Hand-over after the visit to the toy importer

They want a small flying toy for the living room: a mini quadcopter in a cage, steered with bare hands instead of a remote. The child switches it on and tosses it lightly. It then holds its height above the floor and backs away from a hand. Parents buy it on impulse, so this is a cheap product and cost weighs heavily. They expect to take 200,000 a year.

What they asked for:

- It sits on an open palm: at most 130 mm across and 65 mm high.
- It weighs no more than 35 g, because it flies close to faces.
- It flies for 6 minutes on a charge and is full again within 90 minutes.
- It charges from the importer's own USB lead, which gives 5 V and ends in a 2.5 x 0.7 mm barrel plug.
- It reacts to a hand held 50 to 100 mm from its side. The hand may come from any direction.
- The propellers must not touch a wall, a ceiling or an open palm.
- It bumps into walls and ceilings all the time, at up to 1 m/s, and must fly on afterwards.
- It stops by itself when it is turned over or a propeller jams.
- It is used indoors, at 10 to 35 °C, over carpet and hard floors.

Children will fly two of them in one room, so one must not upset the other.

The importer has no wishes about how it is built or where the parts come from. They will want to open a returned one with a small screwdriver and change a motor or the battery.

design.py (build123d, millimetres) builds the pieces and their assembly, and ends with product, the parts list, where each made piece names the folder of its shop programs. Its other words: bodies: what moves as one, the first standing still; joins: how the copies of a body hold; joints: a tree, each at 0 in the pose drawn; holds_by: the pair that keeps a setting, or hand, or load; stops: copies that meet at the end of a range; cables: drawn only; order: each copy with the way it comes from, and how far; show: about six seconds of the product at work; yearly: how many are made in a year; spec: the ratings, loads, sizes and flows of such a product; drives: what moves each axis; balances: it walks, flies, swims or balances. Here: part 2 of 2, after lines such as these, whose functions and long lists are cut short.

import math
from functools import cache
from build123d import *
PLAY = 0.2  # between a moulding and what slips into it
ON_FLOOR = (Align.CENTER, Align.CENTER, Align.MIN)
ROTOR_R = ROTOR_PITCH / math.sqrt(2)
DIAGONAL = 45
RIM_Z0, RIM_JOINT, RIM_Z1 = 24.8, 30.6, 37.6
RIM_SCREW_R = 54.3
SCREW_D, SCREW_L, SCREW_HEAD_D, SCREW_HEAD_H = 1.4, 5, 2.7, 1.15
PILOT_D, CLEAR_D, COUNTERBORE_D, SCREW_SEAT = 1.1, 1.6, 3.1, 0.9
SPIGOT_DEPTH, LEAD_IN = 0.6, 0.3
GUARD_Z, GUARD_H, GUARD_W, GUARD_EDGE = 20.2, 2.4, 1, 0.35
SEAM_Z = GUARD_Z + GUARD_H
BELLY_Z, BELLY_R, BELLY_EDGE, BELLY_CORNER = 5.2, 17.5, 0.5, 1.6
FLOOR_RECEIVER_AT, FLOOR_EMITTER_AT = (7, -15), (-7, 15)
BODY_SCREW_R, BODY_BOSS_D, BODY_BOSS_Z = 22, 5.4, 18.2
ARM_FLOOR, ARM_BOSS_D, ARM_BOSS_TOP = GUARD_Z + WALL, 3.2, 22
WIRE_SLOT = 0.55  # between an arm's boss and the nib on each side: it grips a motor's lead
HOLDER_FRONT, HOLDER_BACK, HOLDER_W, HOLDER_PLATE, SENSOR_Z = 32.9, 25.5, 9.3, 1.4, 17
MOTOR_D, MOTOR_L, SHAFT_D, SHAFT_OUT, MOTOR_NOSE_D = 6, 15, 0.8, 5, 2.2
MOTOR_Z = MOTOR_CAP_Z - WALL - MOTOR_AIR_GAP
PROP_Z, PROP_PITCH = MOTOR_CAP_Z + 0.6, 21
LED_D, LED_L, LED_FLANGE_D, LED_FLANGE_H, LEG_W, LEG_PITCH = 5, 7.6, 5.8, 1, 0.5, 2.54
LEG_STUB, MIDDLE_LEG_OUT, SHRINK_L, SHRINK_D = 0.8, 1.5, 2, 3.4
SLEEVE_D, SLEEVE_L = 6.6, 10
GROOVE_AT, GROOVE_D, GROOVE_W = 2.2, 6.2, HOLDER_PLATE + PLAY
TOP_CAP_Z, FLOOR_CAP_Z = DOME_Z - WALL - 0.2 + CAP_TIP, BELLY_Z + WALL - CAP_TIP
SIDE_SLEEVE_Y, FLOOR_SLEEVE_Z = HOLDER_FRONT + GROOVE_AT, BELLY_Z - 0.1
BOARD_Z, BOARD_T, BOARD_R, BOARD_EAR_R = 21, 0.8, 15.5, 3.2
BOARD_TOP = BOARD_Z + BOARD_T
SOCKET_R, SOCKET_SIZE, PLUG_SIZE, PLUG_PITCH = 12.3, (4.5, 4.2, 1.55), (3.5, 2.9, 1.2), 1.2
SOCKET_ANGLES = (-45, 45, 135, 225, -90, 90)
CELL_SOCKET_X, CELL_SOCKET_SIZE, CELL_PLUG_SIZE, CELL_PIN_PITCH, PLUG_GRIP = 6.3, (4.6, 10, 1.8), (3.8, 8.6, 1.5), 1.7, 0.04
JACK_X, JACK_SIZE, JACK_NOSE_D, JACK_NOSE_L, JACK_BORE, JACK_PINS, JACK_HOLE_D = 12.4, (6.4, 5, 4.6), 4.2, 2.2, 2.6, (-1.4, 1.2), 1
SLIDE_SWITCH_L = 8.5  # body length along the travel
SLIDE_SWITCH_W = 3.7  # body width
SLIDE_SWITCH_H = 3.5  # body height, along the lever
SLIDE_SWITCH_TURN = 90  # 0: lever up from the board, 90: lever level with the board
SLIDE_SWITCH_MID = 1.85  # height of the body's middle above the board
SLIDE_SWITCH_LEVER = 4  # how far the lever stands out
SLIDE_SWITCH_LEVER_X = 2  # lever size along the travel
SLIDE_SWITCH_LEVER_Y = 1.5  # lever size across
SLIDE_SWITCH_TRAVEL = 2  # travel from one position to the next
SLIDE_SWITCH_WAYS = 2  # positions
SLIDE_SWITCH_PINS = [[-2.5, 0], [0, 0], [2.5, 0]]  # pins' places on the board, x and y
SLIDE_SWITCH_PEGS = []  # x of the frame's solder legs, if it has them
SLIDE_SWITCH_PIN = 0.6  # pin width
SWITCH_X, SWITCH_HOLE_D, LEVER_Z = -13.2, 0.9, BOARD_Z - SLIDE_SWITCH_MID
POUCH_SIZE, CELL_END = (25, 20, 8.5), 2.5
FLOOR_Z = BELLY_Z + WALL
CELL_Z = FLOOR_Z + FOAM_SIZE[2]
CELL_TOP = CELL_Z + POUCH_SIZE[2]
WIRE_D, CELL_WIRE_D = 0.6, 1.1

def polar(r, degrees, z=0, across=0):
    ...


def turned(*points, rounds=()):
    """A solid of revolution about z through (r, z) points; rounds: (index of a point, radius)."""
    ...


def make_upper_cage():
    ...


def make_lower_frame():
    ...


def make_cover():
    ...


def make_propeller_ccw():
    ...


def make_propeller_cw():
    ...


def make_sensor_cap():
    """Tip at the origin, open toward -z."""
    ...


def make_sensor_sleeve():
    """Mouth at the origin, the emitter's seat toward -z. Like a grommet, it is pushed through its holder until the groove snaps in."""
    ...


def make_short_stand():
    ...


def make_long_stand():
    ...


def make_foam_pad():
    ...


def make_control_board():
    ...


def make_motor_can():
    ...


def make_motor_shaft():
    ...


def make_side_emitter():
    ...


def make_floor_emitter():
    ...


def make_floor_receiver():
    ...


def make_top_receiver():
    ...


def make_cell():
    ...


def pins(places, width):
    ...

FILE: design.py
def make_slide_switch_body():
    run = SLIDE_SWITCH_TRAVEL * (SLIDE_SWITCH_WAYS - 1)
    with BuildPart() as body:
        with Locations(Location((0, 0, SLIDE_SWITCH_MID), (SLIDE_SWITCH_TURN, 0, 0))):
            Box(SLIDE_SWITCH_L - 0.4, SLIDE_SWITCH_W - 0.4, SLIDE_SWITCH_H)  # base
            with Locations((0, 0, 0.4)):
                Box(SLIDE_SWITCH_L, SLIDE_SWITCH_W, SLIDE_SWITCH_H - 0.8)  # steel frame folded round it
            with Locations((0, 0, SLIDE_SWITCH_H / 2)):
                Box(SLIDE_SWITCH_LEVER_X + run + 0.2, SLIDE_SWITCH_LEVER_Y + 0.2, 2, mode=Mode.SUBTRACT)
        with Locations(*[(x, y, -1.2) for x, y in SLIDE_SWITCH_PINS]):
            Box(SLIDE_SWITCH_PIN, 0.4, 4)
        for x in SLIDE_SWITCH_PEGS:
            with Locations((x, 0, -1)):
                Box(0.3, 1.1, 4)
    return body.part


def make_slide_switch_lever():
    with BuildPart() as lever:  # drawn at the -x end of its travel
        with Locations(Location((-SLIDE_SWITCH_TRAVEL * (SLIDE_SWITCH_WAYS - 1) / 2, 0, SLIDE_SWITCH_MID), (SLIDE_SWITCH_TURN, 0, 0))):
            with Locations((0, 0, SLIDE_SWITCH_H / 2 - 0.95)):
                Box(SLIDE_SWITCH_LEVER_X, SLIDE_SWITCH_LEVER_Y, SLIDE_SWITCH_LEVER + 0.95, align=(Align.CENTER, Align.CENTER, Align.MIN))
    return lever.part


def make_charging_socket():
    """For a DC plug 2.5 x 0.7. Seated on z = 0, the mouth toward +x."""
    length, width, height = JACK_SIZE
    with BuildPart() as socket:
        Box(length, width, height, align=ON_FLOOR)
        with Locations(Plane.YZ.offset(length / 2) * Pos(0, height / 2)):
            Cylinder(JACK_NOSE_D / 2, JACK_NOSE_L, align=ON_FLOOR)
            add(turned((0.3, 1 - length), (JACK_BORE / 2, 1 - length), (JACK_BORE / 2, JACK_NOSE_L), (0, JACK_NOSE_L), (0, 1), (0.3, 1)), mode=Mode.SUBTRACT)
        add(pins([(x, 0) for x in JACK_PINS], 0.6))
    return socket.part


def flat_plug(size, socket_size, grip=0):
    """A plug that is pressed into its socket from above; the leads leave toward +x. The rib on one side is its key."""
    length, width, height = Vector(size) - (0, grip, 0)
    with BuildPart() as plug:
        with Locations(((socket_size[0] - length) / 2, 0, socket_size[2] - height)):
            Box(length, width, height, align=ON_FLOOR)
            with Locations((0, width / 2)):
                Box(0.8, 0.6, height, align=ON_FLOOR)
    return plug.part


def flat_socket(size, plug_size):
    with BuildPart() as socket:
        Box(*size, align=ON_FLOOR)
        add(flat_plug(plug_size, size, PLUG_GRIP), mode=Mode.SUBTRACT)
    return socket.part


@cache
def make_lead_plug():
    """Molex Pico-EZmate, two poles."""
    return flat_plug(PLUG_SIZE, SOCKET_SIZE)


@cache
def make_lead_socket():
    return flat_socket(SOCKET_SIZE, PLUG_SIZE)


def make_cell_plug():
    """Five poles: two for plus, the thermistor, two for minus."""
    return flat_plug(CELL_PLUG_SIZE, CELL_SOCKET_SIZE)


def make_cell_socket():
    return flat_socket(CELL_SOCKET_SIZE, CELL_PLUG_SIZE)


@cache
def make_screw():
    with BuildPart() as screw:
        add(turned((0, -SCREW_L), (0.15, -SCREW_L), (SCREW_D / 2, 1.1 - SCREW_L), (SCREW_D / 2, 0), (SCREW_HEAD_D / 2, 0), (SCREW_HEAD_D / 2, SCREW_HEAD_H), (0, SCREW_HEAD_H), rounds=((5, 0.5),)))
        with Locations((0, 0, SCREW_HEAD_H)):
            with PolarLocations(0, 2, angular_range=180):
                Box(1.5, 0.35, 1.3, mode=Mode.SUBTRACT)  # cross recess
    return screw.part


# ---------------------------------------------------------------- assembly

# name, direction of the arm, angle at which the blades stand, hand
ROTORS = [("front right", -45, -46, 1), ("rear right", 45, 47, -1), ("rear left", 135, -21, 1), ("front left", 225, 40, -1)]
FLIPPED = Rot(180, 0, 0)
LOOKING_OUT = [Rot(0, 0, turn) * Rot(90, 0, 0) for turn in (0, 180)]

if __name__ == "__main__":
    motors = [Pos(polar(ROTOR_R, arm, MOTOR_Z)) for name, arm, blades, hand in ROTORS]
    props = [Pos(polar(ROTOR_R, arm, PROP_Z)) * Rot(0, 0, blades) for name, arm, blades, hand in ROTORS]
    sleeves = [Pos(0, 0, SENSOR_Z) * way * Pos(0, 0, SIDE_SLEEVE_Y) for way in LOOKING_OUT]
    under_emitter, under_receiver = (Pos(*at, BOARD_Z) * Rot(0, 180, 0) for at in (FLOOR_EMITTER_AT, FLOOR_RECEIVER_AT))
    sockets = [Rot(0, 0, angle) * Pos(SOCKET_R, 0, BOARD_TOP) for angle in SOCKET_ANGLES]
    switch = Pos(SWITCH_X, 0, BOARD_Z) * Rot(0, 0, -90) * Rot(0, 180, 0)
    cell_socket = Pos(CELL_SOCKET_X, 0, BOARD_TOP)
    assembly = Compound(children=[
        Location() * make_lower_frame(),  # Lower frame-1
        Location() * make_cover(),  # Cover-1
        Location() * make_upper_cage(),  # Upper cage-1
        *[place * make_motor_can() for place in motors[::2]],  # Motor can
        *[place * make_motor_shaft() for place in motors[::2]],  # Motor shaft
        *[place * make_motor_can() for place in motors[1::2]],  # Clockwise motor can
        *[place * make_motor_shaft() for place in motors[1::2]],  # Clockwise motor shaft
        props[0] * make_propeller_ccw(),  # Black propeller CCW-1
        props[1] * make_propeller_cw(),  # Black propeller CW-1
        props[2] * make_propeller_ccw(),  # White propeller CCW-1
        props[3] * make_propeller_cw(),  # White propeller CW-1
        *[place * make_sensor_sleeve() for place in (*sleeves, Pos(*FLOOR_EMITTER_AT, FLOOR_SLEEVE_Z) * FLIPPED)],  # Sensor sleeve
        *[place * Pos(0, 0, -SLEEVE_L - LED_FLANGE_H) * make_side_emitter() for place in sleeves],  # Side emitter
        under_emitter * make_short_stand(),  # Emitter stand-1
        under_emitter * make_floor_emitter(),  # Floor emitter-1
        under_receiver * make_long_stand(),  # Receiver stand-1
        under_receiver * make_floor_receiver(),  # Floor receiver-1
        Pos(*FLOOR_RECEIVER_AT, FLOOR_CAP_Z) * FLIPPED * make_sensor_cap(),  # Black cap-1
        Pos(0, 0, BOARD_TOP) * make_short_stand(),  # White stand-1
        Pos(0, 0, BOARD_TOP) * make_top_receiver(),  # Top receiver-1
        Pos(0, 0, TOP_CAP_Z) * make_sensor_cap(),  # White cap-1
        Pos(0, 0, BOARD_Z) * make_control_board(),  # Control board-1
        *[place * make_lead_socket() for place in sockets],  # Lead socket
        *[place * make_lead_plug() for place in sockets],  # Lead plug
        cell_socket * make_cell_socket(),  # Cell socket-1
        cell_socket * make_cell_plug(),  # Cell plug-1
        switch * make_slide_switch_body(),  # Switch body-1
        switch * make_slide_switch_lever(),  # Switch lever-1
        Pos(JACK_X, 0, BOARD_Z) * FLIPPED * make_charging_socket(),  # Charging socket-1
        Pos(0, 0, CELL_Z) * make_cell(),  # Cell-1
        Pos(-CELL_END / 2, 0, FLOOR_Z) * make_foam_pad(),  # Foam pad-1
        *[Pos(polar(BODY_SCREW_R, DIAGONAL + 90 * k, GUARD_Z)) * FLIPPED * make_screw() for k in range(4)],  # Screw
        *[Pos(polar(RIM_SCREW_R, 90 * k, RIM_JOINT - SPIGOT_DEPTH - SCREW_SEAT)) * FLIPPED * make_screw() for k in range(4)],  # Screw
    ])


def xyz(vector):
    return [round(v, 2) for v in vector]


def lead(angle, finish, points, d=WIRE_D):
    """A lead through (radius, across, z, way out, way across, way up) points on the line that leaves the centre at this angle."""
    return {"d": d, "finish": finish, "through": [["frame", xyz(polar(r, angle, z, across)), xyz(polar(out, angle, up, aside).normalized())] for r, across, z, out, aside, up in points]}


PLUG_END, PLUG_Z = SOCKET_R + SOCKET_SIZE[0] / 2, BOARD_TOP + SOCKET_SIZE[2] - PLUG_SIZE[2] / 2


def motor_lead(angle, side, finish):
    """From the plug into the arm's trough, between boss and nib, down the pod's channel and up into the brush cap."""
    down, can, over = ROTOR_R - MOTOR_D / 2 - 1.1, MOTOR_Z - MOTOR_L, ARM_FLOOR + 1.1
    turn, slot, low = (ROTOR_R - down) / 2, (ARM_BOSS_D + WIRE_SLOT) / 2, ARM_FLOOR + WIRE_D / 2
    return lead(angle, finish, [(PLUG_END, side * PLUG_PITCH / 2, PLUG_Z, 1, 0, 0), (BODY_SCREW_R, side * slot, low, 1, 0, 0), (down - turn, side * 0.4, over, 1, 0, 0),
                                (down, side * 0.4, over - turn, 0, 0, -1), (down, side * 0.4, can + 0.3, 0, 0, -1),
                                (down + turn, side * 0.6, can + 0.3 - turn, 1, 0, 0), (ROTOR_R, side * 0.8, can + 0.4, 0, 0, 1)])


def emitter_lead(angle, side, finish):
    """From the plug through the cover's arch to the back of a side emitter."""
    back, high = SIDE_SLEEVE_Y - SLEEVE_L - LED_FLANGE_H - SHRINK_L, SEAM_Z + 0.6
    return lead(angle, finish, [(PLUG_END, side * PLUG_PITCH / 2, PLUG_Z, 1, 0, 0), (BELLY_R - 0.4, side * PLUG_PITCH / 2, high, 1, 0, 0),
                                ((BELLY_R + back) / 2, side * 0.7, (high + SENSOR_Z) / 2, 0.1, 0, -1), (back + 0.3, side * 0.8, SENSOR_Z, 1, 0, 0)])


def cell_lead(pole, finish, fan, d=CELL_WIRE_D):
    """From the plug, fanned out by an angle, over the board's notch and down to the cell's protection board."""
    bend, z = 3.5, BOARD_TOP + CELL_SOCKET_SIZE[2] - CELL_PLUG_SIZE[2] / 2
    start, way = Vector(CELL_SOCKET_X + CELL_SOCKET_SIZE[0] / 2, pole * CELL_PIN_PITCH, z), polar(1, fan)
    fanned = start + polar(2 * bend * abs(math.sin(math.radians(fan / 2))), fan / 2)
    edge = fanned + way * 1.2
    down = edge + way * bend - Vector(0, 0, bend)
    return lead(0, finish, [(*start, 1, 0, 0), (*fanned, *way), (*edge, *way), (*down, 0, 0, -1), (POUCH_SIZE[0] / 2 + 0.5, down.Y, CELL_TOP - 1.2, -0.4, 0, -1)], d)


def copies(name, count=4, first=1):
    return [f"{name}-{k}" for k in range(first, first + count)]


RED, BLACK, WHITE = "#c8343a plastic", "black plastic", "white plastic"
MOTOR = "coreless motor 6 x 15, shaft 0.8, 3.7 V, 65000 rpm"
MOTOR_CCW, MOTOR_CW = f"{MOTOR}, anticlockwise (white lead plus, black minus)", f"{MOTOR}, clockwise (red lead plus, blue minus)"
CANS, SHAFTS = ([f"{kind} {part}-{k}" for k in (1, 2) for kind in ("Motor", "Clockwise motor")] for part in ("can", "shaft"))  # in the order of ROTORS
SWITCH = "slide switch SPDT, 8.5 x 3.7, 2 mm travel, lever 4, right angle"
PROPS = ["Black propeller CCW-1", "Black propeller CW-1", "White propeller CCW-1", "White propeller CW-1"]
ON_BOARD = [*copies("Lead socket", 6), "Cell socket-1", "Switch body-1", "Charging socket-1", "Top receiver-1", "Floor receiver-1", "Floor emitter-1"]
UP, DOWN = [0, 0, 1], [0, 0, -1]
FLIGHT_TURNS = 2160

product = {
    "name": "Hand-controlled caged mini quadcopter",
    "yearly": 200000,
    "pieces": {
        "Lower frame": {"folder": "lower_frame", "material": "ABS", "finish": RED},  # the cell's foam tape doesn't hold on PP
        "Cover": {"folder": "cover", "material": "PP", "finish": RED},
        "Upper cage": {"folder": "upper_cage", "material": "PP", "finish": RED},  # a tough grade: it bends where others snap
        "Black propeller CCW": {"folder": "propeller_ccw", "material": "PA6", "finish": BLACK},
        "Black propeller CW": {"folder": "propeller_cw", "material": "PA6", "finish": BLACK},
        "White propeller CCW": {"folder": "propeller_ccw", "material": "PA6", "finish": WHITE},
        "White propeller CW": {"folder": "propeller_cw", "material": "PA6", "finish": WHITE},
        "Sensor sleeve": {"folder": "sensor_sleeve", "material": "TPE", "finish": "black rubber"},
        "White cap": {"folder": "sensor_cap", "material": "PP", "finish": WHITE},  # milky: it spreads the light and passes infrared
        "Black cap": {"folder": "sensor_cap", "material": "PP", "finish": BLACK},  # dyed to pass infrared only
        "Emitter stand": {"folder": "short_stand", "material": "PP", "finish": BLACK},  # carbon black: it passes no infrared
        "Receiver stand": {"folder": "long_stand", "material": "PP", "finish": BLACK},
        "White stand": {"folder": "short_stand", "material": "PP", "finish": WHITE},  # milky: it leads the lamps' light up into the cap
        "Foam pad": {"folder": "foam_pad", "material": "foam", "finish": "black foam"},
        "Control board": {"folder": "control_board", "material": "FR4", "finish": "green"},
        "Motor can": {"bought": MOTOR_CCW, "material": "steel, nickel plated", "finish": "nickel", "grams": 1.6},
        "Motor shaft": {"bought": MOTOR_CCW, "material": "stainless steel", "finish": "steel", "grams": 0.09},
        "Clockwise motor can": {"bought": MOTOR_CW, "material": "steel, nickel plated", "finish": "nickel", "grams": 1.6},
        "Clockwise motor shaft": {"bought": MOTOR_CW, "material": "stainless steel", "finish": "steel", "grams": 0.09},
        "Cell": {"bought": "lithium polymer pouch cell 852025, 3.7 V, 300 mAh, 30C, with protection board (trips at 8 A) and 10k NTC thermistor", "material": "foil pouch, lithium polymer", "finish": "silver foil", "grams": 7.5},
        "Side emitter": {"bought": "infrared LED 5 mm, 940 nm, narrow beam (half angle 10 degrees), 1.3 V 0.03 W, with soldered leads, its back in black heat-shrink", "material": "epoxy", "finish": BLACK, "grams": 0.22},
        "Floor emitter": {"bought": "infrared LED 5 mm, 940 nm, 1.3 V 0.03 W", "material": "epoxy", "finish": BLACK, "grams": 0.23},
        "Floor receiver": {"bought": "infrared receiver 5 mm round, 38 kHz, 3 V, middle leg formed, legs 12 mm", "material": "epoxy", "finish": BLACK, "grams": 0.25},
        "Top receiver": {"bought": "infrared receiver 5 mm round, 38 kHz, 3 V, middle leg formed, legs 7 mm", "material": "epoxy", "finish": BLACK, "grams": 0.23},
        "Switch body": {"bought": SWITCH, "material": "zinc steel", "finish": "zinc steel", "grams": 0.24},
        "Switch lever": {"bought": SWITCH, "material": "pom", "finish": BLACK, "grams": 0.04},
        "Charging socket": {"bought": "DC barrel socket 2.5 x 0.7 for boards, 5 V 1 A", "material": "PBT, brass", "finish": BLACK, "grams": 0.25},
        "Lead socket": {"bought": "Molex Pico-EZmate header 78171-0002, 2 poles, 3 A", "material": "LCP, brass", "finish": WHITE, "grams": 0.03},
        "Lead plug": {"bought": "Molex Pico-EZmate plug 78172-0002, 2 poles, keyed, 3 A", "material": "PBT, brass", "finish": WHITE, "grams": 0.02},
        "Cell socket": {"bought": "flat battery header, top entry, 5 poles at 1.7 mm, 4 A a contact, 8 A on paired contacts", "material": "LCP, brass", "finish": WHITE, "grams": 0.09},
        "Cell plug": {"bought": "flat battery plug, 5 poles at 1.7 mm, keyed, 4 A a contact, 8 A on paired contacts", "material": "PBT, brass", "finish": WHITE, "grams": 0.1},
        "Screw": {"bought": "TAPPING 1.4x5"},
    },
    "bodies": {
        "frame": ["Lower frame-1"],
        **{f"{name} rotor": [shaft, prop] for (name, *_), shaft, prop in zip(ROTORS, SHAFTS, PROPS)},
        "switch lever": ["Switch lever-1"],
    },
    "joins": [
        *[[can, housing, "press"] for can in CANS for housing in ("Lower frame-1", "Cover-1")],
        *[[prop, shaft, "press"] for prop, shaft in zip(PROPS, SHAFTS)],
        *[[sleeve, "Lower frame-1", "snap"] for sleeve in copies("Sensor sleeve", 2)],
        *[[emitter, sleeve, "press"] for emitter, sleeve in zip((*copies("Side emitter", 2), "Floor emitter-1"), copies("Sensor sleeve", 3))],
        *[[part, "Control board-1", "solder"] for part in ON_BOARD],
        # The plugs hold by small bumps in their housings
        *[[plug, socket, "press"] for plug, socket in zip(copies("Lead plug", 6), copies("Lead socket", 6))],
        ["Cell plug-1", "Cell socket-1", "press"],
        *[["Foam pad-1", part, "glue"] for part in ("Cell-1", "Lower frame-1")],  # adhesive on both faces
    ],
    "joints": [
        *[{"name": name, "type": "hinge", "on": "frame", "moves": f"{name} rotor", "at": xyz(polar(ROTOR_R, arm, MOTOR_Z)), "axis": UP} for name, arm, blades, hand in ROTORS],
        {"name": "switch", "type": "slide", "on": "frame", "moves": "switch lever", "at": [SWITCH_X, 0, LEVER_Z], "axis": [0, 1, 0], "range": [0, SLIDE_SWITCH_TRAVEL], "holds_by": ["Switch lever-1", "Switch body-1"]},
    ],
    "stops": [{"joint": "switch", "at": at, "between": ["Switch lever-1", "Switch body-1"]} for at in (0, SLIDE_SWITCH_TRAVEL)],
    # Direct drive. The motor has 1.17 ohms and gives 0.54 mN m an ampere; cell, plug and board add 0.11 ohms for all four.
    # A rotor lifts 10 g at 28000 rpm and 0.87 A (hover). Full throttle on a fresh cell (4.2 V) gives 0.7 mN m and 16 g at 35300 rpm and 1.35 A (rated):
    # 1.6 times the weight of 40 g in free air, 1.4 at half charge, 1.3 when it lands. Stalled, a motor takes 2.9 A (peak). "speed" is without the propeller.
    "drives": [{"joint": name, "by": [can, shaft], "rated": 0.0007, "peak": 0.0016, "speed": 65000 * 6} for (name, *_), can, shaft in zip(ROTORS, CANS, SHAFTS)],
    "balances": True,
    # Rails: VBAT 3.7 V from the cell (9 A) through its plug J1 (8 A); the cell's protection trips at 8 A.
    #   VSW 3.7 V, 2.7 A at hover and 5.4 A at full throttle, from VBAT through Q5. The slide switch pulls Q5's gate down to VUSB:
    #   switched off, or with the charging lead in, Q5 cuts all four motors and the logic. +3V0, 80 mA, from VSW through U3.
    #   VUSB 5 V, 0.3 A (1C, about 70 minutes), from the charging socket J6 to the charger U4, which works only while the cell's thermistor reads 3 to 44 C.
    #   The white cap shows red while it charges (D9) and green when the cell is full (D5); in flight it shows green, and red on a low cell.
    # Motors: from VSW through Q6 (8 A, 10 milliohms), J2 to J5 (3 A) and the low-side switches Q1 to Q4 (5.7 A), with freewheel diodes. All four are wired alike;
    #   the rear right and front left ones are the clockwise kind. U1 opens Q6 each time it stops the motors, in case one of Q1 to Q4 sticks on.
    # All current returns through the shunt R15, which the controller U1 reads every millisecond. It ramps the motors and holds their sum under 6.5 A,
    #   and it stops them when 1 A more flows for 50 ms than their duties ask (a jammed rotor), or when the gyro and accelerometer U2 shows a blow or the craft turned over.
    # Side emitters (D7, D8): 14 mA pulses from U1, each through its plug; their narrow beams pass under the rim. The floor emitter and both receivers stand on the board.
    #   U1 keeps the craft turning at half a turn a second, so that the two beams sweep the room.
    #   The three emitters send in turn, and the floor receiver U6, which looks out under the rim, takes all three echoes. U1 sets each one's reach by the duty of its carrier.
    #   The top receiver U5 lies in the rim's shade and takes no echo: it listens between the pulses, and U1 drops a reading while another sender is on.
    "cables": [
        *[motor_lead(arm, side, f"{colour} pvc") for name, arm, blades, hand in ROTORS for side, colour in zip((-1, 1), ("white", "black") if hand > 0 else ("red", "blue"))],
        *[emitter_lead(angle, side, f"{colour} pvc") for angle in SOCKET_ANGLES[4:] for side, colour in ((1, "red"), (-1, "black"))],
        *[cell_lead(side * pole, f"{colour} pvc", side * 34) for side, colour in ((1, "red"), (-1, "black")) for pole in (1, 2)],
        cell_lead(0, "yellow pvc", -40, WIRE_D),
    ],
    "order": [
        {"put": ["Lower frame-1"]},
        *[step for k, way in ((1, 1), (2, -1)) for step in (
            {"group": f"side sensor {k}", "steps": [{"put": [f"Sensor sleeve-{k}"]}, {"put": [f"Side emitter-{k}"], "from": [0, way, 0], "travel": 10}]},
            {"put": [f"@side sensor {k}"], "path": [[0, way * (GROOVE_AT + GROOVE_W + PLAY), 0], [0, 0, 25]]})],
        {"put": ["Black cap-1"], "from": UP, "travel": 35},
        *[step for k, motor in enumerate(zip(CANS, SHAFTS), 1) for step in (  # its two leads are pressed in beside the arm's boss
            {"group": f"motor {k}", "steps": [{"put": list(motor)}]},
            {"put": [f"@motor {k}"], "from": UP, "travel": 25})],
        {"put": ["Foam pad-1"], "from": UP, "travel": 30},
        {"put": ["Cell-1"], "from": UP, "travel": 30},
        {"group": "board", "steps": [
            {"put": ["Control board-1"]},
            {"put": [*copies("Lead socket", 6), "Cell socket-1", "White stand-1"], "from": UP, "travel": 10},
            {"put": ["Top receiver-1"], "from": UP, "travel": 10},
            {"put": ["Charging socket-1", "Receiver stand-1", "Emitter stand-1"], "from": DOWN, "travel": 10},
            {"put": ["Floor receiver-1", "Floor emitter-1"], "from": DOWN, "travel": 15},
            {"put": ["Switch body-1", "Switch lever-1"], "from": DOWN, "travel": 10},
            {"put": ["Sensor sleeve-3"], "from": DOWN, "travel": 10}]},
        {"put": ["@board"], "from": UP, "travel": 35},  # all seven plugs lie folded out over the belly's edge meanwhile
        {"put": [*copies("Lead plug", 6), "Cell plug-1"], "from": UP, "travel": 15},
        {"put": ["White cap-1"], "from": UP, "travel": 15},
        {"put": ["Cover-1"], "from": UP, "travel": 20},
        {"put": copies("Screw"), "from": DOWN, "travel": 25},
        {"put": PROPS, "from": UP, "travel": 10},
        {"put": ["Upper cage-1"], "from": UP, "travel": 15},
        {"put": copies("Screw", 4, 5), "from": DOWN, "travel": 15},
    ],
    "show": [
        {"move": {"switch": SLIDE_SWITCH_TRAVEL}, "seconds": 0.6},
        {"light": True, "seconds": 0.4},
        {"move": {name: hand * FLIGHT_TURNS // 6 for name, arm, blades, hand in ROTORS}, "seconds": 1},
        {"move": {name: hand * FLIGHT_TURNS for name, arm, blades, hand in ROTORS}, "seconds": 2.5, "steady": True},
        {"move": {name: hand * (FLIGHT_TURNS + (1800 if "front" in name else 1080)) for name, arm, blades, hand in ROTORS}, "seconds": 1.8, "steady": True},
    ],
    "spec": {"size": [115, 115, None], "grams": 35, "volts": 3.7, "watts": 12, "run_hours": 0.1},
}
